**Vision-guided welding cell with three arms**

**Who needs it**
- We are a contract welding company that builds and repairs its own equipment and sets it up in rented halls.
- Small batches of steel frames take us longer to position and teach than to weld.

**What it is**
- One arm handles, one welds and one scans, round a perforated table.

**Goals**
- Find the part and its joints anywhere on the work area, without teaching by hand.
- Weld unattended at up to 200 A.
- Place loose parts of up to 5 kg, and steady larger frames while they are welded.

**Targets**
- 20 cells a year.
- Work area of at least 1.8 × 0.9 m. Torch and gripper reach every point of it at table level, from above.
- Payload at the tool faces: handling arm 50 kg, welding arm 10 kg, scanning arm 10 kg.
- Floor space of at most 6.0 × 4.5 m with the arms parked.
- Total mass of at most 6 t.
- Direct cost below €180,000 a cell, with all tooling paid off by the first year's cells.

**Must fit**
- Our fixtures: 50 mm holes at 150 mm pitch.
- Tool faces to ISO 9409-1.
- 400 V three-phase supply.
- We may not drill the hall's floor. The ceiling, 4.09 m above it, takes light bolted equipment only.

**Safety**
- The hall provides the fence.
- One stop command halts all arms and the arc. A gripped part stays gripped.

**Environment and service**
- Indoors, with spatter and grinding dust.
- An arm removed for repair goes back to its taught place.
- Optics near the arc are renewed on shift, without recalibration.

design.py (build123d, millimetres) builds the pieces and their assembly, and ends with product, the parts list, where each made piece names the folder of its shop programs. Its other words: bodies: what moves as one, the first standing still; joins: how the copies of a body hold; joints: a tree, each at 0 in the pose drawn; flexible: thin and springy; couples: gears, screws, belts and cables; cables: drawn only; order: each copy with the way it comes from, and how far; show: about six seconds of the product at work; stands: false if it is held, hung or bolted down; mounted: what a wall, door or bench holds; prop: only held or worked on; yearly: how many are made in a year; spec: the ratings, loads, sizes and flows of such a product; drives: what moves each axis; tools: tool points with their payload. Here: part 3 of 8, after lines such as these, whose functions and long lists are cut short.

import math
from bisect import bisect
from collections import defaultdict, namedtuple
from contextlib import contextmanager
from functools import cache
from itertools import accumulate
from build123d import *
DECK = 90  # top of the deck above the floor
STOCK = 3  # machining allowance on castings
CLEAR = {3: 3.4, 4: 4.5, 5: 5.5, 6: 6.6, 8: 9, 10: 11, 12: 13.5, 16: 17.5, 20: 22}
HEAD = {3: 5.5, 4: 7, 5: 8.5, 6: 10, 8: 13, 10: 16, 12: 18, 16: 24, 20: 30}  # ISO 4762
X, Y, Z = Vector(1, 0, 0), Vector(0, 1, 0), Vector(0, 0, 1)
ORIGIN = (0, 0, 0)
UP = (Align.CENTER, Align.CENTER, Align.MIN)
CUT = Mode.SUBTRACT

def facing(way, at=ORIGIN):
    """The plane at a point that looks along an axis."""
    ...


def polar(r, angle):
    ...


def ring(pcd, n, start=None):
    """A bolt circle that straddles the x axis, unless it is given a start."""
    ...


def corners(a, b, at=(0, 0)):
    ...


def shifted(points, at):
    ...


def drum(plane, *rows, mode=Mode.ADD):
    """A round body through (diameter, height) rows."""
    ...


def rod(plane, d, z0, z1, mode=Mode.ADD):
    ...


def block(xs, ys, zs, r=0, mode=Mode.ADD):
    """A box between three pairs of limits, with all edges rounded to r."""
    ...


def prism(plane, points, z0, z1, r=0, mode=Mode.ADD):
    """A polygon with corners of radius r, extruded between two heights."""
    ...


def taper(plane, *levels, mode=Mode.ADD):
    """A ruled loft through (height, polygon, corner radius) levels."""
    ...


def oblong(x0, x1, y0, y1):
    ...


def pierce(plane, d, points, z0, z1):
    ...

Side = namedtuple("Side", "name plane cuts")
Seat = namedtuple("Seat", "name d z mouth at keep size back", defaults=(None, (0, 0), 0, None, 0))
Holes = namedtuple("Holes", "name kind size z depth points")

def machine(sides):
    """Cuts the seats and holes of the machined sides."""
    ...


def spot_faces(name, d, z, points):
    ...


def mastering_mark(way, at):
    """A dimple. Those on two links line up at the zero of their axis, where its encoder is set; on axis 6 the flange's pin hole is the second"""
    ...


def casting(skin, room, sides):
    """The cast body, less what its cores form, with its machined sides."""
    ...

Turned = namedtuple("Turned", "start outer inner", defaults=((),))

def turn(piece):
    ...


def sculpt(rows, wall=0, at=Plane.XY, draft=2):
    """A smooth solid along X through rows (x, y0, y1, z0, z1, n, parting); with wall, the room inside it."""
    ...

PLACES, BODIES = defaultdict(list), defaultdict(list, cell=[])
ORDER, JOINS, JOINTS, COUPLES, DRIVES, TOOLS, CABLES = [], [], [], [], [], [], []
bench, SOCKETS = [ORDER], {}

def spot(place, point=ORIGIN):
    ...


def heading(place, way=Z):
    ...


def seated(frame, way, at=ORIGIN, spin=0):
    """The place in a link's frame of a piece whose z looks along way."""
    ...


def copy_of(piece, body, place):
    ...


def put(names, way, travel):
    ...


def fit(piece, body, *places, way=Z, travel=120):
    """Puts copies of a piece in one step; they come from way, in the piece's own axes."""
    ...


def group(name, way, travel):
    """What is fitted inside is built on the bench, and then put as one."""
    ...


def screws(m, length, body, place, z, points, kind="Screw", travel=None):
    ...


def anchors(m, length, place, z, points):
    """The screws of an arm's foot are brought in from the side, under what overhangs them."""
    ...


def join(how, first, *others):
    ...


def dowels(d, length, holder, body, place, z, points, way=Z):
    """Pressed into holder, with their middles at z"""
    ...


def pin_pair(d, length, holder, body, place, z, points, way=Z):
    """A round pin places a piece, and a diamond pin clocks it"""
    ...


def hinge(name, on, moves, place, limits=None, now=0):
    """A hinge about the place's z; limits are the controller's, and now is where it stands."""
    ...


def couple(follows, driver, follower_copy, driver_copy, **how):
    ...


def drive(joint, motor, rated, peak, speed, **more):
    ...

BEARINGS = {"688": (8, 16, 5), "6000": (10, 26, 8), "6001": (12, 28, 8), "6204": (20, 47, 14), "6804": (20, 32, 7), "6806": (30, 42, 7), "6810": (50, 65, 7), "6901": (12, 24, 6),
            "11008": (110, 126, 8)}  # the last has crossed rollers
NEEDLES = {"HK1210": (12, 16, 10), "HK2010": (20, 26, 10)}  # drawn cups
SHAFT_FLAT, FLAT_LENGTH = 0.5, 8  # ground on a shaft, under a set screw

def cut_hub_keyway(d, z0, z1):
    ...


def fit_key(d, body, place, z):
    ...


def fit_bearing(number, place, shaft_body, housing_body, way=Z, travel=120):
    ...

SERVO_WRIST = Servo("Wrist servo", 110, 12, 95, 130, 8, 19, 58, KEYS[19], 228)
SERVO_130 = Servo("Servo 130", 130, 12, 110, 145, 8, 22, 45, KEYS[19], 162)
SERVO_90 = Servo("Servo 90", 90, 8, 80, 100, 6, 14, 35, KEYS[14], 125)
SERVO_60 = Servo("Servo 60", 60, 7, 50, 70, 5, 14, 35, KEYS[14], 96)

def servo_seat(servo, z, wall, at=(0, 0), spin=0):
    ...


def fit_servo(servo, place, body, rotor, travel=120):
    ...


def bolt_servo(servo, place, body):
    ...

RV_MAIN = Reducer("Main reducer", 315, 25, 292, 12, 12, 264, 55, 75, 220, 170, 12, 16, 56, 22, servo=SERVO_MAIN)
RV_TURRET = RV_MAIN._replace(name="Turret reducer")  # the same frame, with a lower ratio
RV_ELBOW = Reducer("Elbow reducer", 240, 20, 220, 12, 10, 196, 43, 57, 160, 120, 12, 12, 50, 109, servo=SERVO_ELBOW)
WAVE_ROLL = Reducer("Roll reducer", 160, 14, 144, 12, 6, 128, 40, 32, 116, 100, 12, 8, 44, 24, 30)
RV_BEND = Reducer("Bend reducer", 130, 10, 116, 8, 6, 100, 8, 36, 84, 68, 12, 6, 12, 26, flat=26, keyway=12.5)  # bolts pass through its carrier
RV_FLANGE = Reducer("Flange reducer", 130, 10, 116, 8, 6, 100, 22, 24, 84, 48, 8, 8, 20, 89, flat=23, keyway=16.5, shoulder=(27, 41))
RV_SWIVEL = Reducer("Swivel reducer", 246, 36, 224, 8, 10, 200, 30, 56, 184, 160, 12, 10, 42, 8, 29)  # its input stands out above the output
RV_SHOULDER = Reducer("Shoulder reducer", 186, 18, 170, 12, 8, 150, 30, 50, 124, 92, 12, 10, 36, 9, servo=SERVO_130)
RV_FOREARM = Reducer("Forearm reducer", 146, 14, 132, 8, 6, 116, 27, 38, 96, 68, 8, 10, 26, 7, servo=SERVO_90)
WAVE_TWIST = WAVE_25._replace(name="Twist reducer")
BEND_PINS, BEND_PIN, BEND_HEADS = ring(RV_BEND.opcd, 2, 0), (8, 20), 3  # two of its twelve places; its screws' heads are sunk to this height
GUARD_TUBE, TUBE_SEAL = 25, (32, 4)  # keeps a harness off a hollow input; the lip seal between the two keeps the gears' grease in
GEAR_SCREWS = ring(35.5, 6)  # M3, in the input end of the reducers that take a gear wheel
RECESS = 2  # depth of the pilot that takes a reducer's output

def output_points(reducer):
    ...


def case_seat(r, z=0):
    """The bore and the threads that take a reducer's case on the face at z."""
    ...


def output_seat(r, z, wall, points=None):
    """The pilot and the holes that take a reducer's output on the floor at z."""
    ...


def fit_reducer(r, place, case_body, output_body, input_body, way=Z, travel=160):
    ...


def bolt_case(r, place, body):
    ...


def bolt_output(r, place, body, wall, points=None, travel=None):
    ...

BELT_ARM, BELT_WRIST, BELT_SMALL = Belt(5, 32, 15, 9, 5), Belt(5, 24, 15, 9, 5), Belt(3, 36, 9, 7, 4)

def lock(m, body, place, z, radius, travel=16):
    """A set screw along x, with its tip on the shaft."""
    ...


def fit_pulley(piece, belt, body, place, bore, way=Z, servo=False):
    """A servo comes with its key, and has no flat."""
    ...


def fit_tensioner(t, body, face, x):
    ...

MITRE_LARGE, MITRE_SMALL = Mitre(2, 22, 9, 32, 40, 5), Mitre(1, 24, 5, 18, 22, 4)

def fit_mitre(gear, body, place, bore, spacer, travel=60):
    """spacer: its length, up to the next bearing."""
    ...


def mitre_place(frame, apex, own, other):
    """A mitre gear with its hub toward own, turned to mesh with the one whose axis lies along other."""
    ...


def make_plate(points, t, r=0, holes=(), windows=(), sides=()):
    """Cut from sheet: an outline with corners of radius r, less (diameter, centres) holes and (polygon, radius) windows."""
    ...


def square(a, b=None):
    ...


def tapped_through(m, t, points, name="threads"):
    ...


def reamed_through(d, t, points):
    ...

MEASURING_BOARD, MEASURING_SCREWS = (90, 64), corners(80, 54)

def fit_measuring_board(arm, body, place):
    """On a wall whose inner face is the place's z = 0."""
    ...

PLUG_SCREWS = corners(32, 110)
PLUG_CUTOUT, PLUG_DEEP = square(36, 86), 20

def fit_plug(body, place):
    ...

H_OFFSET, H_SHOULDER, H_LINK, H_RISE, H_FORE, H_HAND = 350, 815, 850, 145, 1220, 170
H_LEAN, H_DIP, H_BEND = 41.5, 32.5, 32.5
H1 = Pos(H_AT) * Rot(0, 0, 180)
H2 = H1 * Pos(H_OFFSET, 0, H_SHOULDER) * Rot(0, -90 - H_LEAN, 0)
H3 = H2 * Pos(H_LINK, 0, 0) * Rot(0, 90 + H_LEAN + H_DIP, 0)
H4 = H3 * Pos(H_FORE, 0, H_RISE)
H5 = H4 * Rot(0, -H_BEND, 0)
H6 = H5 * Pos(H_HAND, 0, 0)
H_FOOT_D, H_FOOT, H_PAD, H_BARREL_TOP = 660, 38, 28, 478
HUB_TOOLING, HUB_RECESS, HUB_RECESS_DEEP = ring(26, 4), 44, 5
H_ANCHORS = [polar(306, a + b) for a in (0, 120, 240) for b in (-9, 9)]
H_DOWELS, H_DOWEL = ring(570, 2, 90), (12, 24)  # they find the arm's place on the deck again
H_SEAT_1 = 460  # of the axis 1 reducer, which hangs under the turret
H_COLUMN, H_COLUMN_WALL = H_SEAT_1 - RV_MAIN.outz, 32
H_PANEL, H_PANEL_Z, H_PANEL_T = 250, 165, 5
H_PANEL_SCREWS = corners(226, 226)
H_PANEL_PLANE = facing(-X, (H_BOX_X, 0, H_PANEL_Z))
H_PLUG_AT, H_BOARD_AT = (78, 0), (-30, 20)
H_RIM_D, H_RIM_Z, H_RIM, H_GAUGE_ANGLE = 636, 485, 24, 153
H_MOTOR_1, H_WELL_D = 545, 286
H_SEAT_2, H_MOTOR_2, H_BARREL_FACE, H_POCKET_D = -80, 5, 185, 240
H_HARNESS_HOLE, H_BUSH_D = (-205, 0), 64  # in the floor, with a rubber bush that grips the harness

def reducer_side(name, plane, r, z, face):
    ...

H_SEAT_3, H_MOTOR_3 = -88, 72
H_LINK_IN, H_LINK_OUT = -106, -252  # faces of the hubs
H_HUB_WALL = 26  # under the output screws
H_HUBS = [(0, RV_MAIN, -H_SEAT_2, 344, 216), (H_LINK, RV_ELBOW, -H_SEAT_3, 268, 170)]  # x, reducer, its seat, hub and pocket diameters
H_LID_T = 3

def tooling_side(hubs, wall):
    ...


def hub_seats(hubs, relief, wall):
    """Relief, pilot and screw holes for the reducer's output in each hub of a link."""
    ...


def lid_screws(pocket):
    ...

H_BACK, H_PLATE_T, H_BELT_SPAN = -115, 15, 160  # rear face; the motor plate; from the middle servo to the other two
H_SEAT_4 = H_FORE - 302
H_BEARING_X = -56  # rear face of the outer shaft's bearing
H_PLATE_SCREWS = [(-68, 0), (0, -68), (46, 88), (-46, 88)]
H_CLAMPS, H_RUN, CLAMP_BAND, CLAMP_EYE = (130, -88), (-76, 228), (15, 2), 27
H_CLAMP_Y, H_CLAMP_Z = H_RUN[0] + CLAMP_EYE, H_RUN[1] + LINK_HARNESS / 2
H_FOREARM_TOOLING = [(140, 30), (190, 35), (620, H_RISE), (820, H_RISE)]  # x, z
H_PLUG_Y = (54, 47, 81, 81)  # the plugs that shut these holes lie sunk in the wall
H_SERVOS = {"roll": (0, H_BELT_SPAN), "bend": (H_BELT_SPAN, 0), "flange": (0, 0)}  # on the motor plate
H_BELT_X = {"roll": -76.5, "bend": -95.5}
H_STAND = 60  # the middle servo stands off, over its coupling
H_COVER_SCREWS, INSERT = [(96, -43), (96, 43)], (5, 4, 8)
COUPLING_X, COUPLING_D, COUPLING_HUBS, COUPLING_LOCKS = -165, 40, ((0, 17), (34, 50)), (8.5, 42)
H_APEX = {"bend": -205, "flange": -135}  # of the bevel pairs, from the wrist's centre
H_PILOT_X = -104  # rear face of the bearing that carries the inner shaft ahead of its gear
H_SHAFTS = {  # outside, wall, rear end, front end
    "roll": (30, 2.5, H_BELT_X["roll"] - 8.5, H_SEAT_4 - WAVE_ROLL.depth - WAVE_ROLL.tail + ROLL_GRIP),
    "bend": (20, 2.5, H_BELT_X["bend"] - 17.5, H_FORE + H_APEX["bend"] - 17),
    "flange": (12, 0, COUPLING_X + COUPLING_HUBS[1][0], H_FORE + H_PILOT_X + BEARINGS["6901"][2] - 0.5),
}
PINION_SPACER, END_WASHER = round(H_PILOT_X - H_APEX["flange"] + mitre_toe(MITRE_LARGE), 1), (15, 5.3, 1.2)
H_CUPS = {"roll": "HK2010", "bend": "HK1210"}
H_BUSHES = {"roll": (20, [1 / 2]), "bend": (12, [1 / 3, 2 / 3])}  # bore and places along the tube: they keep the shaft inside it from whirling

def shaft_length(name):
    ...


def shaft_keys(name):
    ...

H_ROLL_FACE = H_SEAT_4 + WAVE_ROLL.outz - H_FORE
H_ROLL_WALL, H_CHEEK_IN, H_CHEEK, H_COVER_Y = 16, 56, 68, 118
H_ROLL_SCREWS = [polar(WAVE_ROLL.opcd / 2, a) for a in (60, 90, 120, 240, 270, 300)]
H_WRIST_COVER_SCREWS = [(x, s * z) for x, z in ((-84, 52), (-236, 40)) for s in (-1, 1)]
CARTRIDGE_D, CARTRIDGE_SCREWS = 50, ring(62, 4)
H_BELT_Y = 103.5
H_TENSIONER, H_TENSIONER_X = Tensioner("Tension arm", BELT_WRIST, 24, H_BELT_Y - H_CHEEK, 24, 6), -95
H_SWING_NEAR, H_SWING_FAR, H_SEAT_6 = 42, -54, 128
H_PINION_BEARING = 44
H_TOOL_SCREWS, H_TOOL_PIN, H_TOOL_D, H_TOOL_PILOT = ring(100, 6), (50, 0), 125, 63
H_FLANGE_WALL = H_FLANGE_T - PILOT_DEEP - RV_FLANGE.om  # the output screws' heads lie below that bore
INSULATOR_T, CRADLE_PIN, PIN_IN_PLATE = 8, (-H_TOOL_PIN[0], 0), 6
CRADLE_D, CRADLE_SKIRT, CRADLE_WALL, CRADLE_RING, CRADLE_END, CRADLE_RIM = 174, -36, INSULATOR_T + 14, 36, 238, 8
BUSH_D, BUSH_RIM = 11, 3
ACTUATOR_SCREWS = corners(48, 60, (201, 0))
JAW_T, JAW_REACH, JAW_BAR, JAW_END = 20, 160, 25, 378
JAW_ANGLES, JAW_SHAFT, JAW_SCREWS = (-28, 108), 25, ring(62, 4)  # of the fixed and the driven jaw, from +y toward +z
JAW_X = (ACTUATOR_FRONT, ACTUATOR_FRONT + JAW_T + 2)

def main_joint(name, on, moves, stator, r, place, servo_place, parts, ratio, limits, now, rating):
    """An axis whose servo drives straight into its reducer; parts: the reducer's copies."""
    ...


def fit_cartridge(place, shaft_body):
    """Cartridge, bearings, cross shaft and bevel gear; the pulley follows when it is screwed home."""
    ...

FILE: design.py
def build_handling_arm():
    deck = "cell"
    one, two, three = seated(H1, -Z, (0, 0, H_SEAT_1)), seated(H1, -Y, (H_OFFSET, H_SEAT_2, H_SHOULDER), 180), seated(H3, -Y, (0, H_SEAT_3, 0), 90)
    fit("Handling turret", "H turret", H1)
    join("press", "Handling turret-1", fit("Harness bush", "H turret", H1 * Pos(*H_HARNESS_HOLE, H_RIM_Z), way=-Z, travel=40))
    first = fit_reducer(RV_TURRET, one, "H turret", deck, "H1 rotor")
    bolt_case(RV_TURRET, one, "H turret")
    fit("Handling base", deck, H1, way=-Z, travel=200)
    bolt_output(RV_TURRET, one, deck, H_COLUMN_WALL)
    panel = H1 * H_PANEL_PLANE.location
    with group("interface panel", heading(panel), 60):
        fit("Interface panel", deck, panel)
        fit_measuring_board("H", deck, panel * Pos(*H_BOARD_AT) * Rot(180, 0, 0))
    screws(6, 14, deck, panel, H_PANEL_T, H_PANEL_SCREWS)
    fit_plug(deck, panel * Pos(*H_PLUG_AT, H_PANEL_T) * Rot(0, 0, 180))
    main_joint("H1", deck, "H turret", "H turret", RV_TURRET, one, seated(H1, -Z, (0, 0, H_MOTOR_1)), first, 129, (-180, 180), 0, (3380, 8400, 128))

    second = fit_reducer(RV_MAIN, two, "H turret", "H link", "H2 rotor")
    bolt_case(RV_MAIN, two, "H turret")
    fit("Handling link", "H link", H2, way=-Y, travel=250)
    screws(RV_MAIN.om, 50, "H link", seated(H2, -Y, (0, H_SEAT_2, 0)), RV_MAIN.outz + H_HUB_WALL, output_points(RV_MAIN))  # the same length as on axis 1
    PLACES[f"{RV_MAIN.name} output"][-1] = seated(H2, -Y, (0, H_SEAT_2, 0))
    main_joint("H2", "H turret", "H link", "H turret", RV_MAIN, two, seated(H1, -Y, (H_OFFSET, H_MOTOR_2, H_SHOULDER), 180), second, 171, (-125, 65), H_LEAN, (4500, 11000, 102))

    with group("handling forearm", heading(H3, Y), 100):
        forearm = fit("Handling forearm", "H forearm", H3)
        for way in (Y, -Y):
            join("press", forearm, *fit("Hole plug", "H forearm", *(seated(H3, way, way * y + Vector(x, 0, z)) for (x, z), y in zip(H_FOREARM_TOOLING, H_PLUG_Y)), travel=30))
        third = fit_reducer(RV_ELBOW, three, "H forearm", "H link", "H3 rotor", travel=220)
        bolt_case(RV_ELBOW, three, "H forearm")
    PLACES[f"{RV_ELBOW.name} output"][-1] = seated(H2, -Y, (H_LINK, H_SEAT_3, 0))
    bolt_output(RV_ELBOW, seated(H2, -Y, (H_LINK, H_SEAT_3, 0)), "H link", H_HUB_WALL)
    main_joint("H3", "H link", "H forearm", "H forearm", RV_ELBOW, three, seated(H3, -Y, (0, H_MOTOR_3, 0), 90), third, 141, (-80, 180), -H_LEAN - H_DIP, (2200, 5500, 127))
    for (x, *_, pocket), lid in zip(H_HUBS, ("Shoulder lid", "Elbow lid")):
        place = seated(H2, -Y, (x, H_LINK_OUT, 0))
        with group(lid, heading(place), 30):
            fit(lid, "H link", place)
            fit("Grommet", "H link", place, travel=12)
        screws(6, 12, "H link", place, H_LID_T, lid_screws(pocket))

    def along(x, way=X):
        return seated(H3, way, (x, 0, H_RISE))

    four = along(H_SEAT_4)
    roll = fit_reducer(WAVE_ROLL, four, "H forearm", "H wrist", "H roll shaft")
    bolt_case(WAVE_ROLL, four, "H forearm")
    shaft, pulley = {}, {}
    with group("wrist shafts", heading(H3, -X), 1270):
        shaft["roll"] = fit("Roll shaft", "H roll shaft", along(H_SHAFTS["roll"][2]))
        fit_key(30, "H roll shaft", along(H_SHAFTS["roll"][2]), shaft_keys("roll")[1])
        rear = fit_bearing("6806", along(H_BEARING_X), "H roll shaft", "H forearm", -Z, 50)
        pulley["roll"] = fit_pulley("Roll pulley", BELT_ARM, "H roll shaft", along(H_BELT_X["roll"], -X), 30)
        for (outer, cup), inner in zip(H_CUPS.items(), ("bend", "flange")):
            bore, shares = H_BUSHES[outer]
            join("glue", shaft[outer], *(fit(f"Shaft bush {bore}", f"H {outer} shaft", along(round(H_SHAFTS[outer][2] + share * shaft_length(outer))), travel=800) for share in shares))
            ends = (along(H_SHAFTS[outer][2] + NEEDLES[cup][2], -X), along(H_SHAFTS[outer][3] - NEEDLES[cup][2]))
            join("press", shaft[outer], *(fit(f"Needle bearing {cup}", f"H {outer} shaft", end, travel=20) for end in ends))
            shaft[inner] = fit(f"{inner.title()} shaft", f"H {inner} shaft", along(H_SHAFTS[inner][2]), way=-Z, travel=1270)
        pulley["bend"] = fit_pulley("Bend pulley", BELT_ARM, "H bend shaft", along(H_BELT_X["bend"]), 20, -Z)
        fit_key(12, "H flange shaft", along(H_SHAFTS["flange"][2]), shaft_keys("flange")[0])
        fit("Coupling", "H flange shaft", along(COUPLING_X), way=-Z, travel=30)
        lock(5, "H flange shaft", along(COUPLING_X), COUPLING_LOCKS[1], 6 - SHAFT_FLAT)
    join("glue", shaft["roll"], rear[0])
    join("glue", forearm, rear[1])
    front = fit_bearing("6804", along(H_SEAT_4 + WAVE_ROLL.outz - 8), "H bend shaft", "H roll shaft", Z, 140)
    join("press", shaft["bend"], front[0])
    join("press", roll[2], front[1])
    belts = {name: fit("Arm belt", "H forearm", seated(H3, -X, (H_BELT_X[name], 0, H_RISE), spin), travel=80) for name, spin in (("roll", 90), ("bend", 0))}
    plate = along(H_BACK, -X)
    fit("Motor plate", "H forearm", plate, travel=60)
    screws(8, 30, "H forearm", plate, H_PLATE_T - 0.2, H_PLATE_SCREWS, "Sunk screw")
    fit("Stand-off", "H forearm", plate * Pos(0, 0, H_PLATE_T), travel=40)
    place = along(H_BACK - H_PLATE_T - H_STAND)
    motor = {"flange": fit_servo(SERVO_WRIST, place, "H forearm", "H flange shaft")}
    screws(8, 85, "H forearm", place * Rot(180, 0, 0), SERVO_WRIST.plate, ring(SERVO_WRIST.pcd, 4))
    lock(5, "H flange shaft", along(COUPLING_X), COUPLING_LOCKS[0], SERVO_WRIST.shaft / 2, 90)
    for name, body in (("roll", "H4 rotor"), ("bend", "H5 rotor")):
        place = plate * Pos(*H_SERVOS[name], H_PLATE_T) * Rot(180, 0, 0) * Rot(0, 0, 90 if name == "roll" else 180)
        with group(f"{name} servo", heading(plate), 260):
            motor[name] = fit_servo(SERVO_WRIST, place, "H forearm", body)
            driver = fit_pulley("Wrist servo pulley", BELT_ARM, body, place * Pos(0, 0, H_BELT_X[name] - H_BACK + H_PLATE_T), SERVO_WRIST.shaft, servo=True)
        bolt_servo(SERVO_WRIST, place, "H forearm")
        hinge(body, "H forearm", body, place)
        couple(body, f"H {name} shaft", driver, pulley[name], belt=belts[name])
    with group("belt cover", heading(H3, Y), 160):
        join("press", fit("Belt cover", "H forearm", H3), *fit("Insert", "H forearm", *(plate * Pos(y, z) for y, z in H_COVER_SCREWS), travel=20))  # melted in
    screws(4, 20, "H forearm", plate, H_PLATE_T, H_COVER_SCREWS)
    for x in H_CLAMPS:
        fit("Harness clamp", "H forearm", place := H3 * Pos(x, H_CLAMP_Y, H_CLAMP_Z), travel=40)
        screws(6, 12, "H forearm", place, CLAMP_BAND[1], [(0, 0)])

    sides = {"bend": Y, "flange": -Y}
    spacers = {"bend": H_APEX["bend"] - MITRE_LARGE.back - H_ROLL_FACE + 1, "flange": 0}
    pinion = {}
    for name in sides:
        place = mitre_place(H4, (H_APEX[name], 0, 0), -X, Y)
        if name == "flange":
            fit("Circlip 12", "H flange shaft", place * Pos(0, 0, MITRE_LARGE.back), way=-Z, travel=90)
        pinion[name] = fit_mitre(MITRE_LARGE, f"H {name} shaft", place, H_SHAFTS[name][0], spacers[name], 160)
    fit("Pinion spacer", "H flange shaft", seated(H4, X, (H_PILOT_X - PINION_SPACER, 0, 0)), travel=60)
    wrist = fit("Handling wrist", "H wrist", H4, way=X, travel=190)
    bolt_output(WAVE_ROLL, four, "H wrist", H_ROLL_WALL, H_ROLL_SCREWS, 380)
    pilot = fit_bearing("6901", seated(H4, X, (H_PILOT_X, 0, 0)), "H flange shaft", "H wrist", Z, 20)
    join("press", shaft["flange"], pilot[0])
    join("press", wrist, pilot[1])
    fit("End washer", "H flange shaft", place := seated(H4, X, (H_PILOT_X + BEARINGS["6901"][2], 0, 0)), travel=20)
    screws(5, 12, "H flange shaft", place, END_WASHER[2], [(0, 0)])
    gear = {}
    for name, way in sides.items():
        place = mitre_place(H4, (H_APEX[name], 0, 0), way, -X)
        gear[name] = fit_cartridge(place, f"H {name} cross")[1]
        screws(5, 16, "H wrist", place, H_CHEEK + 8, CARTRIDGE_SCREWS)
        hinge(f"H {name} cross", "H wrist", f"H {name} cross", place)
    six, nose = seated(H5, X, (H_SEAT_6, 0, 0)), seated(H5, X, (H_PINION_BEARING, 0, 0))
    with group("swing frame", heading(H4, X), 160):
        swing = fit("Swing frame", "H swing", H5)
        side = fit_bearing("6810", seated(H5, -Y, (0, H_SWING_FAR + 7, 0)), "H wrist", "H swing", Z, 20)
        with group("flange reducer", heading(six), 140):
            last = fit_reducer(RV_FLANGE, six, "H swing", "H hand", "H flange input")
            inner = fit_bearing("6204", nose, "H flange input", "H swing", -Z, 60)
            last_pinion = fit_mitre(MITRE_LARGE, "H flange input", mitre_place(H5, ORIGIN, X, Y), 20, H_PINION_BEARING - MITRE_LARGE.back)
        bolt_case(RV_FLANGE, six, "H swing")
    join("glue", swing, side[1])
    join("press", swing, inner[1])  # a push fit: the input's shoulder places the bearing, and its outer ring follows
    join("press", last[2], inner[0])
    five = seated(H4, -Y, (0, H_CHEEK + RV_BEND.ft, 0))
    bend = fit_reducer(RV_BEND, five, "H wrist", "H swing", "H bend input", -Z, 80)
    PLACES[f"{RV_BEND.name} output"][-1] = carrier = seated(H5, -Y, (0, H_CHEEK + RV_BEND.ft, 0))
    screws(6, 20, "H wrist", five * Rot(180, 0, 0), 0, ring(RV_BEND.pcd, RV_BEND.n))
    screws(6, 45, "H swing", carrier * Rot(180, 0, 0), -BEND_HEADS, output_points(RV_BEND))
    pins = (seated(H5, Y) * Pos(x, y, H_SWING_NEAR - BEND_PIN[1] / 2) for x, y in BEND_PINS)
    join("press", swing, *fit("Spring pin 8x20", "H swing", *pins, travel=RV_BEND.depth + RV_BEND.outz + BEND_PIN[1]))
    idler = mitre_place(H4, ORIGIN, -Y, X)
    case, last_gear = fit_cartridge(idler, "H idler")
    screws(5, 16, "H wrist", idler, H_CHEEK + 8, CARTRIDGE_SCREWS)
    join("press", case, side[0])  # a push fit, in which the bearing floats
    for name, driven in (("bend", "H bend input"), ("flange", "H idler")):
        way = sides[name]
        wheel = fit_pulley("Wrist pulley", BELT_WRIST, driven, seated(H4, way, way * H_BELT_Y), 12)
        belt = fit(f"{name.title()} belt", "H wrist", seated(H4, way, way * H_BELT_Y + X * H_APEX[name]), travel=30)
        driver = fit_pulley("Wrist plain pulley", BELT_WRIST, f"H {name} cross", seated(H4, way, way * H_BELT_Y + X * H_APEX[name], 180), 12)
        fit_tensioner(H_TENSIONER, "H wrist", seated(H4, way, way * H_CHEEK), H_TENSIONER_X)
        couple(f"H {name} cross", driven, driver, wheel, belt=belt)
        couple(f"H {name} shaft", f"H {name} cross", pinion[name], gear[name], ratio=1)
        fit("Wrist cover", "H wrist", seated(H4, way), travel=70)
        screws(5, 16, "H wrist", seated(H4, way), H_CHEEK + 8, H_WRIST_COVER_SCREWS)
    tool = seated(H6, X)
    flange = fit("Handling flange", "H hand", tool, travel=20)
    bolt_output(RV_FLANGE, six, "H hand", H_FLANGE_WALL)

    hinge("H4", "H forearm", "H wrist", four, (-360, 360))
    hinge("H5", "H wrist", "H swing", five, (-125, 125), H_BEND)
    hinge("H6", "H swing", "H hand", six, (-360, 360))
    hinge("H roll shaft", "H forearm", "H roll shaft", four)
    hinge("H bend shaft", "H wrist", "H bend shaft", four)
    hinge("H flange shaft", "H wrist", "H flange shaft", four)
    hinge("H bend input", "H wrist", "H bend input", five)
    hinge("H idler", "H swing", "H idler", idler)
    hinge("H flange input", "H swing", "H flange input", six)
    couple("H roll shaft", "H4", roll[2], roll[1], ratio=-80, unit=True)
    couple("H bend input", "H5", bend[2], bend[1], ratio=81, unit=True)
    couple("H flange input", "H6", last[2], last[1], ratio=57, unit=True)
    couple("H idler", "H flange input", last_gear, last_pinion, ratio=-1)
    drive("H4", motor["roll"], 220, 520, 250)
    drive("H5", motor["bend"], 245, 610, 250, **{"with": "H4"})
    drive("H6", motor["flange"], 170, 430, 350, **{"with": "H4"})  # it turns with H5 too
    TOOLS.append({"on": flange, "at": spot(H6), "payload_kg": 50})

    dowels(8, 16, flange, "H hand", tool, PIN_IN_PLATE - 8, [H_TOOL_PIN])
    fit("Insulating plate", "H hand", tool, travel=20)
    with group("gripper cradle", heading(tool), 60):
        dowels(8, 16, fit("Gripper cradle", "H hand", H6), "H hand", tool, INSULATOR_T - PIN_IN_PLATE + 8, [CRADLE_PIN], -Z)
    fit("Insulating bush", "H hand", *(tool * Pos(x, y) for x, y in H_TOOL_SCREWS), travel=20)
    screws(8, 35, "H hand", tool, CRADLE_WALL + BUSH_RIM, H_TOOL_SCREWS, travel=CRADLE_END + 30)
    fixed, driven = (seated(H6, X, spin=angle) for angle in JAW_ANGLES)
    motor = [copy_of("Gripper actuator", "H hand", H6), copy_of("Gripper shaft", "jaw", driven)]
    put(motor, heading(H6), 120)
    screws(6, 35, "H hand", seated(H6, -Z), 70, ACTUATOR_SCREWS)
    for k, (word, body, place) in enumerate((("Fixed", "H hand", fixed), ("Driven", "jaw", driven))):
        with group(f"{word} jaw", heading(tool), 60):
            jaw = fit(f"{word} jaw", body, place * Pos(0, 0, JAW_X[k]))
            finger = fit(f"{word} finger", body, place * Pos(JAW_REACH, 0, JAW_X[k] + JAW_T), travel=20)
            join("weld", jaw, finger)
            join("press", finger, fit("Jaw tip", body, place * Pos(JAW_REACH, 0, JAW_END), travel=20))
        if word == "Fixed":
            screws(6, 25, body, tool, JAW_X[0] + JAW_T - 7, JAW_SCREWS)
    fit("Set screw M8x12", "jaw", seated(driven, -X, (-JAW_SHAFT / 2 - 12, 0, JAW_X[1] + JAW_T / 2)), travel=20)
    hinge("jaw", "H hand", "jaw", tool, (JAW_ANGLES[0] + 12, JAW_ANGLES[0] + 170), JAW_ANGLES[1])
    drive("jaw", motor, 100, 160, 180)  # 625 N at the tips, 1000 N at the most: it places parts to 6 kg, and steadies the frame


def assemble_handling_arm():
    pin_pair(*H_DOWEL, SOCKETS["deck"][1, 0], "cell", H1, 0, H_DOWELS)
    with group("handling arm", [0, 0, 1], 100):
        build_handling_arm()
    anchors(20, 60, H1, H_PAD, H_ANCHORS)


# ================================================================ welding arm
W_PLATE, W_PLATE_T, W_PLATE_BOLTS, W_BOLTS = 376, 20, corners(324, 324), corners(232, 232)
W_AT = (-1300, 0, DECK + W_PLATE_T)
W_OFFSET, W_SHOULDER, W_LINK, W_RISE, W_FORE, W_HAND = 150, 450, 790, 200, 1120, 100
W_LEAN, W_DIP, W_BEND = 23.5, 20, 10

W1 = Pos(W_AT)
W2 = W1 * Pos(W_OFFSET, 0, W_SHOULDER) * Rot(0, -90 - W_LEAN, 0)
W3 = W2 * Pos(W_LINK, 0, 0) * Rot(0, 90 + W_LEAN + W_DIP, 0)
W4 = W3 * Pos(W_FORE, 0, W_RISE)
W5 = W4 * Rot(0, -W_BEND, 0)
W6 = W5 * Pos(W_HAND, 0, 0)

W_DOWELS, FOOT_DOWEL = ring(254, 2, 90), (8, 20)  # they find the arm's place again
W_PLATE_SIDES = [tapped_through(16, W_PLATE_T, W_BOLTS), reamed_through(FOOT_DOWEL[0], W_PLATE_T, W_DOWELS)]


def make_welding_base_plate():
    return make_plate(square(W_PLATE), W_PLATE_T, 3, [(CLEAR[16], W_PLATE_BOLTS)], sides=W_PLATE_SIDES)


# ---------------------------------------------------------------- base
W_FOOT, W_FOOT_T, W_SEAT_1 = 284, 22, 217
W_PANEL_PLANE, W_PANEL, W_PANEL_SCREWS = facing(-X, (-136, 0, 108)), (150, 140), corners(132, 122)
W_PLUG_AT = (40, 0)
W_BASE_BOSS, W_BASE_BOSS_Z = 26, 186  # the top is cored out between the bosses of the reducer's screws


@cache
def w_base_skin():
    with BuildPart() as skin:
        taper(Plane.XY, (-STOCK, square(W_FOOT), 26), (W_FOOT_T, square(W_FOOT - 2), 25))
        taper(Plane.XY, (W_FOOT_T - 1, square(262), 84), (170, square(250), 96), (W_SEAT_1 + STOCK, square(247), 122))
        block((W_PANEL_PLANE.origin.X, -100), (-76, 76), (W_FOOT_T - 1, 180))  # frame of the connector panel
    return skin.part


@cache
def w_base_room():
    with BuildPart() as room:
        taper(Plane.XY, (-40, square(224), 70), (10, square(224), 70), (30, square(239), 74), (168, square(228), 86), (200, square(226), 101), (206, square(216), 99))
        pierce(Plane.XY, W_BASE_BOSS, ring(RV_SWIVEL.pcd, RV_SWIVEL.n), W_BASE_BOSS_Z, W_SEAT_1)
        rod(Plane.XY, RV_SWIVEL.body - 2 * STOCK, 150, W_SEAT_1 + 40)
        prism(W_PANEL_PLANE, square(116, 106), -40, 40, 8)
    return room.part


W_BASE_SIDES = [
    Side("foot", facing(-Z), [Seat("foot", 24, 0, size=(304, 304)), Holes("bolts", "drill", CLEAR[16], 0, W_FOOT_T + 1, W_BOLTS),
                              Holes("dowels", "ream", FOOT_DOWEL[0], 0, FOOT_DOWEL[1] / 2, W_DOWELS)]),
    reducer_side("reducer", Plane.XY, RV_SWIVEL, W_SEAT_1, 266),
    Side("connector panel", W_PANEL_PLANE, [Holes("panel screws", "tap", 5, 0, 9, W_PANEL_SCREWS)]),
    mastering_mark(X, (124, 0, W_SEAT_1 - 8)),
]


def make_welding_base():
    with BuildPart() as base:
        casting(w_base_skin(), w_base_room(), W_BASE_SIDES)
    return base.part


W_BOARD_AT = (-22, 0)
W_PANEL_SIDES = [tapped_through(4, H_PANEL_T, shifted(PLUG_SCREWS, W_PLUG_AT)), tapped_through(3, H_PANEL_T, shifted([(y, x) for x, y in MEASURING_SCREWS], W_BOARD_AT))]


def make_connector_panel():
    return make_plate(square(*W_PANEL), H_PANEL_T, 5, [(CLEAR[5], W_PANEL_SCREWS)], [(shifted(PLUG_CUTOUT, W_PLUG_AT), 2)], W_PANEL_SIDES)


# ---------------------------------------------------------------- spur gears of axes 1 and 4; z = 0 is the end of the reducer's input
# They are packed in grease. The flanges round every gear chamber of the two industrial arms are closed with liquid gasket, and the bearings are sealed.
MODULE, WHEEL_TEETH, PINION_TEETH, GEAR_FACE, BACKLASH = 1.5, 50, 42, 12, 0.12
GEAR_SPAN = MODULE * (WHEEL_TEETH + PINION_TEETH) / 2
WHEEL = Turned(-RECESS, [(48, 0), (MODULE * (WHEEL_TEETH + 2), GEAR_FACE)], [(RV_SWIVEL.shaft, 0), (RV_SWIVEL.bore, GEAR_FACE)])
WHEEL_SIDES = [Side("face", Plane.XY, [Holes("screws", "drill", CLEAR[3], GEAR_FACE, GEAR_FACE + 0.5, GEAR_SCREWS)])]
PINION = Turned(0, [(MODULE * (PINION_TEETH + 2), GEAR_FACE), (28, GEAR_FACE + 10)], [(SERVO_90.shaft, GEAR_FACE + 10)])
PINION_SIDES = [Side("hub", facing(X), [Holes("set screw", "tap through", 5, 14, 7.5, [(0, GEAR_FACE + 5)])])]


def make_gear(blank, teeth, sides, keyed=False):
    """Involute teeth of 20 degrees, one of them on +x."""
    pitch = MODULE * teeth / 2
    base, alpha = pitch * math.cos(math.radians(20)), math.radians(20)

    def flank(r, side):
        roll = math.acos(min(base / r, 1))
        half = (math.pi * MODULE / 4 + BACKLASH / 2) / pitch + math.tan(roll) - roll - math.tan(alpha) + alpha
        return polar(r, side * math.degrees(half))

    radii = (pitch - 1.25 * MODULE, pitch, pitch + 1.1 * MODULE)
    with BuildPart() as gear:
        turn(blank)
        with BuildSketch(mode=Mode.PRIVATE) as gap:
            with BuildLine():
                for side in (-1, 1):
                    ThreePointArc(*(flank(r, side) for r in radii))
                for r in radii[::2]:
                    Line(flank(r, -1), flank(r, 1))
            make_face()
        with BuildSketch():
            with PolarLocations(0, teeth, 180 / teeth):
                add(gap.sketch)
        extrude(amount=GEAR_FACE, mode=CUT)
        machine(sides)
        if keyed:
            cut_hub_keyway(blank.inner[0][0], blank.start, blank.outer[-1][-1])
    return gear.part


# ---------------------------------------------------------------- turret
W_OUT_1, W_FLOOR = W_SEAT_1 + RV_SWIVEL.outz, 311
W_TRAY, W_SERVO_FACE, PAD_STOCK = W_FLOOR + STOCK, 121, 2  # the axis 1 servo's pad is faced down to the tray's floor
WHEEL_CHAMBER, CHAMBER_PLUG_T = 86, 4  # the plug shuts the lower end of that servo's bore
W_SCREW_SEAT, W_SPOT_FACE = W_FLOOR - 2, 23  # under the heads of the axis 1 output screws
W_SEAT_2, W_MOTOR_2 = -40, 5
W_BOX, W_BOX_Z = (-78, 232, W_MOTOR_2, 178), (350, 526)
W_TURRET_SCREWS = [polar(RV_SWIVEL.opcd / 2, a) for a in (15, 45, 135, 225, 255, 285, 315)]
W_BOX_SCREWS, W_EYE = [(-62, 162), (62, 162), (-62, 100)], (208, -16, 536)
W_AXIS_2 = facing(Y, (W_OFFSET, 0, W_SHOULDER))
W_CONDUIT, W_CONDUIT_FOOT, W_BRACKET_T = 32, (-52, -136, 372), 16
CONDUIT_FLANGE, CONDUIT_SCREWS = (46, 72, 8), [(0, -27), (0, 27)]  # one grips each end of the two conduits
W_FOOT_FLANGE = Plane(Vector(W_CONDUIT_FOOT) - Z * W_BRACKET_T, x_dir=Y, z_dir=-Z)
# Hose guide on the far side of the turret: the hose slides in a ring, whose axis lies along x
GUIDE_FOOT, GUIDE_SCREWS, GUIDE_RING = (35, 24, 5), [(-12, 0), (12, 0)], (0, 90, 94)
W_GUIDE = Plane((-96, 70, 330), x_dir=Z, z_dir=-X)


def guide_pad(plane, deep):
    taper(plane, (-deep, square(GUIDE_FOOT[0] + 4, GUIDE_FOOT[1] + 4), 4), (0, square(GUIDE_FOOT[0] + 2, GUIDE_FOOT[1] + 2), 3))


def guide_side(plane):
    return Side("hose guide", plane, [Holes("guide screws", "tap", 5, 0, 8, GUIDE_SCREWS)])


def make_hose_guide():
    with BuildPart() as guide:
        prism(Plane.XY, square(*GUIDE_FOOT[:2]), 0, GUIDE_FOOT[2], 3)
        with BuildLine() as arm:
            FilletPolyline((0, 0, 1), (0, 0, GUIDE_RING[2]), (0, GUIDE_RING[1] - 20, GUIDE_RING[2]), radius=30)
        with BuildSketch(Plane.XY.offset(1)):
            Circle(5)
        sweep(path=arm.line)
        rod(facing(X, GUIDE_RING), 48, -12, 12)
        drum(facing(X, GUIDE_RING), (42, -12), (34, -5), (34, 5), (42, 12), mode=CUT)
        pierce(Plane.XY, CLEAR[5], GUIDE_SCREWS, 0, GUIDE_FOOT[2])
    return guide.part


def fit_guide(body, place):
    fit("Hose guide", body, place, travel=20)
    screws(5, 12, body, place, GUIDE_FOOT[2], GUIDE_SCREWS, travel=130)

@cache
def w_turret_skin():
    x0, x1, y0, y1 = W_BOX
    with BuildPart() as skin:
        drum(Plane.XY, (250, W_OUT_1 - RECESS - STOCK), (250, W_FLOOR - 12), (228, W_FLOOR))
        taper(Plane.XY, (W_FLOOR - 22, oblong(-92, 112, -36, 124), 30), (W_BOX_Z[0] - 12, oblong(x0, x1, -36, y1), 10), (W_BOX_Z[0], oblong(x0, x1, -36, y1), 10))  # tray under the servos
        prism(facing(-Y), [(-116, 300), (200, 330), (232, 420), (232, W_BOX_Z[1]), (-40, W_BOX_Z[1]), (-100, 440)], -W_MOTOR_2, 37, 14)  # upright
        rod(W_AXIS_2, 188, W_SEAT_2 - STOCK, W_MOTOR_2)
        rod(W_AXIS_2, 160, 0, W_MOTOR_2 + STOCK)
        taper(Plane.XY, (W_FLOOR - 14, oblong(-118, -72, -70, -20), 6), (W_CONDUIT_FOOT[2] - 14, oblong(-140, -96, -150, -20), 6))  # bracket of the conduit
        block((-142, -13), (-162, -100), (W_CONDUIT_FOOT[2] - W_BRACKET_T, W_CONDUIT_FOOT[2]), 3)
        rod(facing(Z, (*W_EYE[:2], 0)), 30, 500, W_EYE[2] + STOCK)
        guide_pad(W_GUIDE, 20)
    return skin.part


@cache
def w_turret_room():
    x0, x1, y0, y1 = W_BOX
    with BuildPart() as room:
        taper(Plane.XY, (W_TRAY, oblong(-72, 108, 6, 124), 12), (W_BOX_Z[0] - 4, oblong(x0 + 9, x1 - 14, 6, y1 - 9), 12), (W_BOX_Z[0] + 20, oblong(x0 + 9, x1 - 14, 6, y1 - 9), 12))
        for x, y in W_BOX_SCREWS:
            rod(facing(Z, (x, y, 0)), 26, W_FLOOR + 12, W_BOX_Z[0], CUT)
        rod(W_AXIS_2, 160, 0, W_MOTOR_2 + STOCK, CUT)
        rod(facing(Z, (0, GEAR_SPAN, 0)), W_SERVO_FACE - 3, W_TRAY, W_TRAY + PAD_STOCK, CUT)
        prism(facing(-Y), oblong(-44, 40, W_TRAY, 418), -30, 60, 20)  # arch over the cable tube
        prism(facing(-Y), [(-52, 432), (44, 432), (44, 508), (-24, 508)], -30, 26, 10)  # pocket
        drum(W_AXIS_2, (RV_SHOULDER.body - 2 * STOCK, -80), (RV_SHOULDER.body - 2 * STOCK - 1, -11.5), (104, -11.5), (104, 40))
        rod(facing(Z, (0, GEAR_SPAN, 0)), SERVO_90.pilot - 2 * STOCK, W_OUT_1 - 40, W_FLOOR + 10)
        rod(Plane.XY, 80, W_OUT_1 - 40, W_OUT_1 + 23)
    return room.part


W_TURRET_SIDES = [
    Side("underside", facing(-Z), [Seat("face", 268, RECESS - W_OUT_1), *output_seat(RV_SWIVEL, -W_OUT_1, W_TRAY - W_OUT_1, [(x, -y) for x, y in W_TURRET_SCREWS]),
                                   Seat("wheel chamber", WHEEL_CHAMBER, -W_OUT_1 - 26), Seat("tube seat", GUARD_TUBE, -W_TRAY - PAD_STOCK - 1, -W_OUT_1 - 26),
                                   Seat("servo pilot", SERVO_90.pilot, -W_TRAY - PAD_STOCK - 1, at=(0, -GEAR_SPAN)),
                                   Seat("servo face", W_SERVO_FACE, -W_TRAY, at=(0, -GEAR_SPAN), keep=SERVO_90.pilot, back=6)]),
    reducer_side("axis 2 reducer", facing(-Y, W_AXIS_2.origin), RV_SHOULDER, -W_SEAT_2, 204),
    Side("axis 2 servo", W_AXIS_2, [Seat("servo face", 176, W_MOTOR_2, keep=90), Seat("servo pilot", SERVO_130.pilot, W_MOTOR_2 - 16, W_MOTOR_2),
                                    Holes("servo screws", "tap through", 8, W_MOTOR_2, 14, ring(SERVO_130.pcd, 4))]),
    Side("seats", Plane.XY, [Seat("eye bolt's seat", 36, W_EYE[2], at=W_EYE[:2]), *spot_faces("screw seats", W_SPOT_FACE, W_SCREW_SEAT, W_TURRET_SCREWS)]),
    Side("tray", Plane.XY, [Holes("axis 1 servo screws", "tap", 6, W_TRAY, 11, shifted(ring(SERVO_90.pcd, 4), (0, GEAR_SPAN))),
                            Holes("cover screws", "tap", 5, W_BOX_Z[0], 10, W_BOX_SCREWS), Holes("eye bolt", "tap", 10, W_EYE[2], 20, [W_EYE[:2]]),
                            Holes("conduit", "drill", 25, W_CONDUIT_FOOT[2], W_BRACKET_T + 1, [W_CONDUIT_FOOT[:2]]),
                            Holes("flange screws", "tap through", 5, W_CONDUIT_FOOT[2], W_BRACKET_T + 0.5, shifted([(y, x) for x, y in CONDUIT_SCREWS], W_CONDUIT_FOOT))]),
    guide_side(W_GUIDE), mastering_mark(X, (125, 0, W_OUT_1 + 6)), mastering_mark(X, (W_OFFSET + 94, W_SEAT_2 + 10, W_SHOULDER)),
]


def make_welding_turret():
    with BuildPart() as turret:
        casting(w_turret_skin(), w_turret_room(), W_TURRET_SIDES)
    return turret.part


def make_servo_box():
    """Over the servos of axes 1 and 2; open below and toward the upright."""
    (x0, x1, y0, y1), (z0, z1) = W_BOX, W_BOX_Z
    with BuildPart() as box:
        for wall, mode in ((0, Mode.ADD), (3, CUT)):
            side = [(x0 + wall, z0), (x1 - wall, z0), (x1 - wall, z1 - 14 - wall), (x1 - 12 - wall, z1 - wall), (70, z1 - wall), (20, z1 - 10 - wall), (x0 + 20, z1 - 22 - wall), (x0 + wall, z1 - 50)]
            prism(facing(-Y), side, wall - y1, -y0 - 0.5, mode=mode)
        add([Solid.make_cylinder(14, z1 - z0 - 48, Plane((x, y, z0))) for x, y in W_BOX_SCREWS])
        pierce(Plane.XY, CLEAR[5], W_BOX_SCREWS, z0, z1)
        pierce(Plane.XY, 22, W_BOX_SCREWS, z0 + 8, z1)
    return box.part


def make_eye_bolt():
    """DIN 580, M10."""
    with BuildPart() as eye:
        drum(Plane.XY, (8, -17), (10, -16), (10, 0), (25, 0), (22, 8))
        with Locations(Location((0, 0, 22.5), (90, 0, 0))):
            Torus(17.5, 5)
    return eye.part


# ---------------------------------------------------------------- lower arm
W_SEAT_3, W_MOTOR_3 = -72, -32
W_ARM_ROWS = [(0, -128, -68, -70, 70, 4, 0), (90, -160, -70, -68, 68, 5, 0), (190, -190, -80, -60, 60, 6, 0), (400, -196, -98, -52, 52, 6, 0), (660, -192, -102, -52, 52, 6, 0), (790, -160, -100, -54, 54, 4, 0)]
W_HUBS = [(0, RV_SHOULDER, -W_SEAT_2, 168, 116, 134), (W_LINK, RV_FOREARM, -W_SEAT_3, 134, 90, 160)]  # x, reducer, its seat, hub and pocket diameters, outer face
W_HUB_WALL, W_CAP = 16, 6
W_CAP_FACE, W_CAP_WEB = 5, 10  # a cap's face ends so far inside its hub; the wall round that face
W_RIM_GAP, W_RELIEF = 3, 4  # from the hubs' faced rims to the heads of the reducers' screws; on the diameter, round the reducers
W_ARM_PORTS, W_ARM_FACE = (172, 684), -194  # where the conduits enter the outer face


def conduit_pad(plane, mode=Mode.ADD):
    prism(plane, square(CONDUIT_FLANGE[0] + 2, CONDUIT_FLANGE[1] + 2), -16, STOCK, 22, mode)


def conduit_seat(at, z, kind="tap through", depth=17):
    return [Seat("conduit pad", 50, z, at=at, size=(CONDUIT_FLANGE[0] + 12, CONDUIT_FLANGE[1] + 12)), Holes("flange screws", kind, 5, z, depth, shifted(CONDUIT_SCREWS, at))]


def hub_cap_screws(pocket):
    return ring(pocket + 12, 3, 60)


def hub_rim(r, seat):
    return seat + r.ft + r.m + W_RIM_GAP


@cache
def w_arm_skin():
    with BuildPart() as skin:
        add(sculpt(W_ARM_ROWS))
        for x, r, seat, hub, pocket, face in W_HUBS:
            drum(facing(-Y, (x, 0, 0)), (hub, hub_rim(r, seat) - STOCK), (hub, face - 22), (hub - 16, face + STOCK))
        for x in W_ARM_PORTS:  # pads of the conduit flanges
            conduit_pad(facing(-Y, (x, W_ARM_FACE, 0)))
    return skin.part


@cache
def w_arm_room():
    with BuildPart() as room:
        add(sculpt(W_ARM_ROWS, 7))
        for x, r, seat, hub, pocket, face in W_HUBS:
            plane, floor = facing(-Y, (x, 0, 0)), seat + r.outz
            rod(plane, hub + 2, 0, floor + W_HUB_WALL + STOCK, CUT)
            rod(plane, hub + 2 * (W_CAP_WEB - W_CAP_FACE), face - 14, face + 80, CUT)
            rod(plane, pocket, floor + W_HUB_WALL + STOCK, face + 80)
            rod(plane, r.body + W_RELIEF - 2 * STOCK, 30, floor - RECESS - STOCK)
            rod(plane, HUB_RECESS, 30, floor + HUB_RECESS_DEEP)
        for x in W_ARM_PORTS:
            rod(facing(-Y, (x, 0, 0)), W_CONDUIT, 160, 240)
    return room.part


W_ARM_SIDES = [
    tooling_side(W_HUBS, W_HUB_WALL),
    Side("reducer side", facing(Y), [*(Seat("rim", r.od + 6, -hub_rim(r, seat), at=(x, 0), keep=r.body - 20) for x, r, seat, *_ in W_HUBS), *hub_seats(W_HUBS, W_RELIEF, W_HUB_WALL)]),
    Side("cap side", facing(-Y), [cut for x, r, seat, hub, pocket, face in W_HUBS for cut in (
        Seat("cap face", hub - 2 * W_CAP_FACE, face, at=(x, 0), keep=pocket - 24),
        *spot_faces("screw seats", HEAD[r.om] + 3, seat + r.outz + W_HUB_WALL, shifted(output_points(r), (x, 0))),
        Holes("cap screws", "tap", 4, face, 8, shifted(hub_cap_screws(pocket), (x, 0))))] + [cut for x in W_ARM_PORTS for cut in conduit_seat((x, 0), -W_ARM_FACE)]),
    *(mastering_mark(way, Vector(x, -hub_rim(r, seat) - 6, 0) + way * hub / 2) for (x, r, seat, hub, *_), way in zip(W_HUBS, (-Z, Z))),
]


def make_welding_lower_arm():
    with BuildPart() as arm:
        casting(w_arm_skin(), w_arm_room(), W_ARM_SIDES)
    return arm.part


def make_conduit_flange():
    wide, long, t = CONDUIT_FLANGE
    with BuildPart() as flange:
        with BuildSketch():
            SlotOverall(long, wide, rotation=90)
        extrude(amount=t)
        pierce(Plane.XY, W_CONDUIT + 3, [(0, 0)], 0, t)
        pierce(Plane.XY, CLEAR[5], CONDUIT_SCREWS, 0, t)
    return flange.part


def fit_conduit_flange(body, place):
    fit("Conduit flange", body, place, travel=20)
    screws(5, 16, body, place, CONDUIT_FLANGE[2], CONDUIT_SCREWS)


def make_cap(d, high, points, m, hollow=0, fluted=False):
    """A domed cap on z = 0 with sunk screws; fluted: their wells are open to the rim."""
    with BuildPart() as cap:
        Cylinder(d / 2, high, align=UP)
        fillet(cap.edges().sort_by(Axis.Z)[-1], min(high - 1, 10))
        if hollow:
            drum(Plane.XY, (hollow, 0), (hollow, max(high - 12, 1)), (hollow - 14, high - 2.5), mode=CUT)
        pierce(Plane.XY, CLEAR[m], points, 0, high)
        pierce(Plane.XY, HEAD[m] + 1.5, points, 3, high)
        for x, y in points if fluted else ():
            prism(Plane((x, y, 0), x_dir=(x, y, 0), z_dir=Z), oblong(0, d / 2, -(HEAD[m] + 1.5) / 2, (HEAD[m] + 1.5) / 2), 3, high, mode=CUT)
    return cap.part


def make_hub_cap(k):
    hub, pocket = W_HUBS[k][3:5]
    return make_cap(hub - 14, W_CAP + 4 * k, hub_cap_screws(pocket), 4, pocket - 2)


# ---------------------------------------------------------------- elbow casing
W_BARREL_D, W_BARREL_END, W_BARREL_CAP = 152, 46, 56
W_BARREL_STUB = W_SEAT_3 - STOCK - 2  # the raw barrel stands past the nose, for the first set-up to grip
W_SEAT_4, W_GEAR_FACE, W_GEAR_PLATE = 215, 158, 8
W_ROLL_AXIS = facing(X, (0, 0, W_RISE))
W_GEARBOX = [(-48, -112), (48, -112), (74, -70), (74, 36), (38, 80), (-38, 80), (-74, 36), (-74, -70)]
W_GEAR_SCREWS, W_SLEEVE = [(-58, -44), (58, -44), (-54, 34), (54, 34)], 8
W_GEAR_DOWELS, GEAR_DOWEL = [(-58, -5), (58, -5)], (5, 16)  # they keep the gears' centres
W_NECK_BEARING = W_SEAT_4 + WAVE_TWIST.outz - 1  # rear face of the bearing that takes the forearm's tilt off the reducer
W_RACE_FRONT, W_NOSE_D = W_NECK_BEARING + BEARINGS["11008"][2], 147
NIP, RACE_RING_T, INNER_RING_BORE = 0.2, 5, 91
W_NOSE = W_RACE_FRONT - NIP
OUTER_RING, OUTER_RING_SCREWS = Turned(0, [(W_NOSE_D + 1, RACE_RING_T)], [(121, RACE_RING_T)]), ring(136, 12, 0)
INNER_RING, INNER_RING_SCREWS = Turned(0, [(114, RACE_RING_T)], [(INNER_RING_BORE, RACE_RING_T)]), ring(102, 12)
OUTER_RING_SIDES, INNER_RING_SIDES = ([Side("face", Plane.XY, [Holes("screws", "sink", 4, RACE_RING_T - 0.2, RACE_RING_T + 0.5, points)])] for points in (OUTER_RING_SCREWS, INNER_RING_SCREWS))
W_BARREL_SCREWS = ring(142, 4, 0)
W_CASING_PORT = (184, -64, 52)  # the conduit's hole, on a pad of the near wall
W_BOSS, W_BOSS_HOLE = (98, -68, 12), 25  # a spare cable entry, which a plug shuts
W_PAD_Z, W_PAD_HOLES = 80, corners(44, 50, (3, -12))
W_FAR_WALL, FEEDER_FOOT, FEEDER_SCREWS = 42, 6, corners(56, 28, (133, 36))  # the wire feeder hangs on the far wall
FEEDER, FEEDER_LINE = ((88, 228), (78, 146), (66, 150)), (112, 100)  # its case, and y, z of the wire


@cache
def w_casing_skin():
    with BuildPart() as skin:
        rod(facing(Y), W_BARREL_D, W_BARREL_STUB, W_BARREL_END + STOCK)
        prism(facing(-Y), [(10, -66), (120, -34), (212, 40), (212, 120), (162, 120), (162, 68), (10, 68)], -W_FAR_WALL, 62, 6)  # throat
        prism(W_ROLL_AXIS, W_GEARBOX, W_GEAR_FACE - STOCK, W_SEAT_4 + 4, 5)
        rod(W_ROLL_AXIS, W_NOSE_D, W_SEAT_4, W_NOSE + STOCK)
        block((-34, 40), (-58, 34), (50, W_PAD_Z), 3)  # pad for a supplementary load
        rod(facing(-Y, W_BOSS), 40, -18, 0)
        conduit_pad(facing(-Y, W_CASING_PORT))
        prism(facing(-Y), [(204, 36), (230, 6), (242, 10), (242, 72), (204, 96)], 44, 52, 3)  # ear that shields the conduit's end
    return skin.part


@cache
def w_casing_room():
    with BuildPart() as room:
        prism(facing(-Y), [(40, -48), (116, -26), (204, 44), (204, 80), (168, 80), (168, 60), (40, 60)], -34, 54, 4)
        rod(facing(Y), W_BARREL_D - 2, -100, W_MOTOR_3 + STOCK, CUT)
        drum(facing(Y), (RV_FOREARM.body - 2 * STOCK, -110), (RV_FOREARM.body - 2 * STOCK, -46.5), (74, -46.5), (74, W_MOTOR_3 + STOCK), (132, W_MOTOR_3 + STOCK), (132, 90))
        drum(W_ROLL_AXIS, (84, 120), (84, W_SEAT_4 + STOCK), (111, W_SEAT_4 + STOCK), (111, 270))
        rod(facing(X, (0, 0, W_RISE - GEAR_SPAN)), 72, 120, 188)
        conduit_pad(facing(-Y, W_CASING_PORT), CUT)
        rod(facing(-Y, W_CASING_PORT), W_CONDUIT, -34, 36)
        block((92, 140), (-52, -20), (40, 82), 6)  # the harness rises here
    return room.part


W_CASING_SIDES = [
    Side("axis 3 servo", facing(Y), [Seat("rim", 166, W_BARREL_END, keep=120), Seat("servo face", 130, W_MOTOR_3, keep=60), *servo_seat(SERVO_90, W_MOTOR_3, 14.5)[:1],
                                     Holes("servo screws", "tap through", 6, W_MOTOR_3, 12, ring(SERVO_90.pcd, 4)), Holes("cap screws", "tap", 4, W_BARREL_END, 8, W_BARREL_SCREWS)]),
    Side("axis 3 reducer", facing(-Y), [Seat("reducer face", 164, -W_SEAT_3, keep=RV_FOREARM.body - 20), *case_seat(RV_FOREARM, -W_SEAT_3), *conduit_seat(W_CASING_PORT[::2], -W_CASING_PORT[1], "tap", 10)]),
    Side("nose", W_ROLL_AXIS, [Seat("face", W_NOSE_D + 12, W_NOSE, keep=100), Seat("counterbore", WAVE_TWIST.od + 2, W_SEAT_4, keep=70), *case_seat(WAVE_TWIST, W_SEAT_4),
                               Seat("bearing seat", BEARINGS["11008"][1], W_NECK_BEARING, W_NOSE), Holes("ring screws", "tap", 4, W_NOSE, 9, OUTER_RING_SCREWS)]),
    Side("rear", facing(-X, (0, 0, W_RISE)), [Seat("plate face", 24, -W_GEAR_FACE, at=(0, 12), size=(170, 204)), Holes("plate screws", "tap", 6, -W_GEAR_FACE, 14, [(x, -y) for x, y in W_GEAR_SCREWS]),
                                              Holes("dowels", "ream", GEAR_DOWEL[0], -W_GEAR_FACE, GEAR_DOWEL[1] / 2, [(x, -y) for x, y in W_GEAR_DOWELS])]),
    Side("pad", Plane.XY, [Holes("supplementary load", "tap", 6, W_PAD_Z, 8, W_PAD_HOLES)]),
    Side("boss", facing(-Y, W_BOSS), [Holes("spare entry", "drill", W_BOSS_HOLE, 0, 16, [(0, 0)])]),
    Side("far wall", facing(Y), [Holes("feeder screws", "tap through", 6, W_FAR_WALL, 8.5, [(x, -z) for x, z in FEEDER_SCREWS])]),
    mastering_mark(-X, (-W_BARREL_D / 2, W_SEAT_3 + 8, 0)), mastering_mark(-Z, (W_NECK_BEARING - 7, 0, W_RISE - W_NOSE_D / 2)),
]


def make_elbow_casing():
    with BuildPart() as casing:
        casting(w_casing_skin(), w_casing_room(), W_CASING_SIDES)
    return casing.part


def make_wire_feeder():
    """Push-pull: the supply's own rolls push the wire up to it, and its four rolls drive it on to the torch; current and gas pass through it."""
    with BuildPart() as feeder:
        block(*FEEDER, 5)
        block((95, 171), (W_FAR_WALL, W_FAR_WALL + FEEDER_FOOT), (12, 60))
        block((118, 148), (W_FAR_WALL, 100), (24, 72))
        rod(facing(X, (0, *FEEDER_LINE)), 34, FEEDER[0][0] - 8, FEEDER[0][1] + 16)  # sockets of the hose package and the torch cable
        pierce(facing(-Y), CLEAR[6], FEEDER_SCREWS, -W_FAR_WALL - FEEDER_FOOT, -W_FAR_WALL)
    return feeder.part


def make_barrel_cap():
    return make_cap(W_BARREL_D, W_BARREL_CAP, W_BARREL_SCREWS, 4, 128, fluted=True)


W_GEAR_PLATE_SIDES = [
    Side("pilot", Plane.XY, [Seat("servo pilot", SERVO_60.pilot, -1, W_GEAR_PLATE, (0, -GEAR_SPAN))]),
    tapped_through(5, W_GEAR_PLATE, shifted(ring(SERVO_60.pcd, 4), (0, -GEAR_SPAN))),
    reamed_through(GEAR_DOWEL[0], W_GEAR_PLATE, W_GEAR_DOWELS), reamed_through(GUARD_TUBE, W_GEAR_PLATE, [(0, 0)]),
]
SWIVEL_TUBE, TWIST_TUBE = 130, 100  # lengths of the guard tubes


def make_gear_plate(sides=W_GEAR_PLATE_SIDES):
    return make_plate(W_GEARBOX, W_GEAR_PLATE, 5, [(CLEAR[6], W_GEAR_SCREWS), (SERVO_60.pilot - 2 * STOCK, [(0, -GEAR_SPAN)])], sides=sides)


def make_chamber_plug():
    with BuildPart() as plug:
        with BuildSketch():
            Circle((SERVO_90.pilot - 0.2) / 2)
            with Locations((0, -GEAR_SPAN)):
                Circle(WHEEL_CHAMBER / 2, mode=CUT)  # it passes the gear wheel
        extrude(amount=CHAMBER_PLUG_T)
    return plug.part


KEY_WINDOWS = [(0, 10, -110, -52), (52, 16, -90, -52)]  # at the lower and the upper screws: the way that it looks, how far in it reaches, and its ends
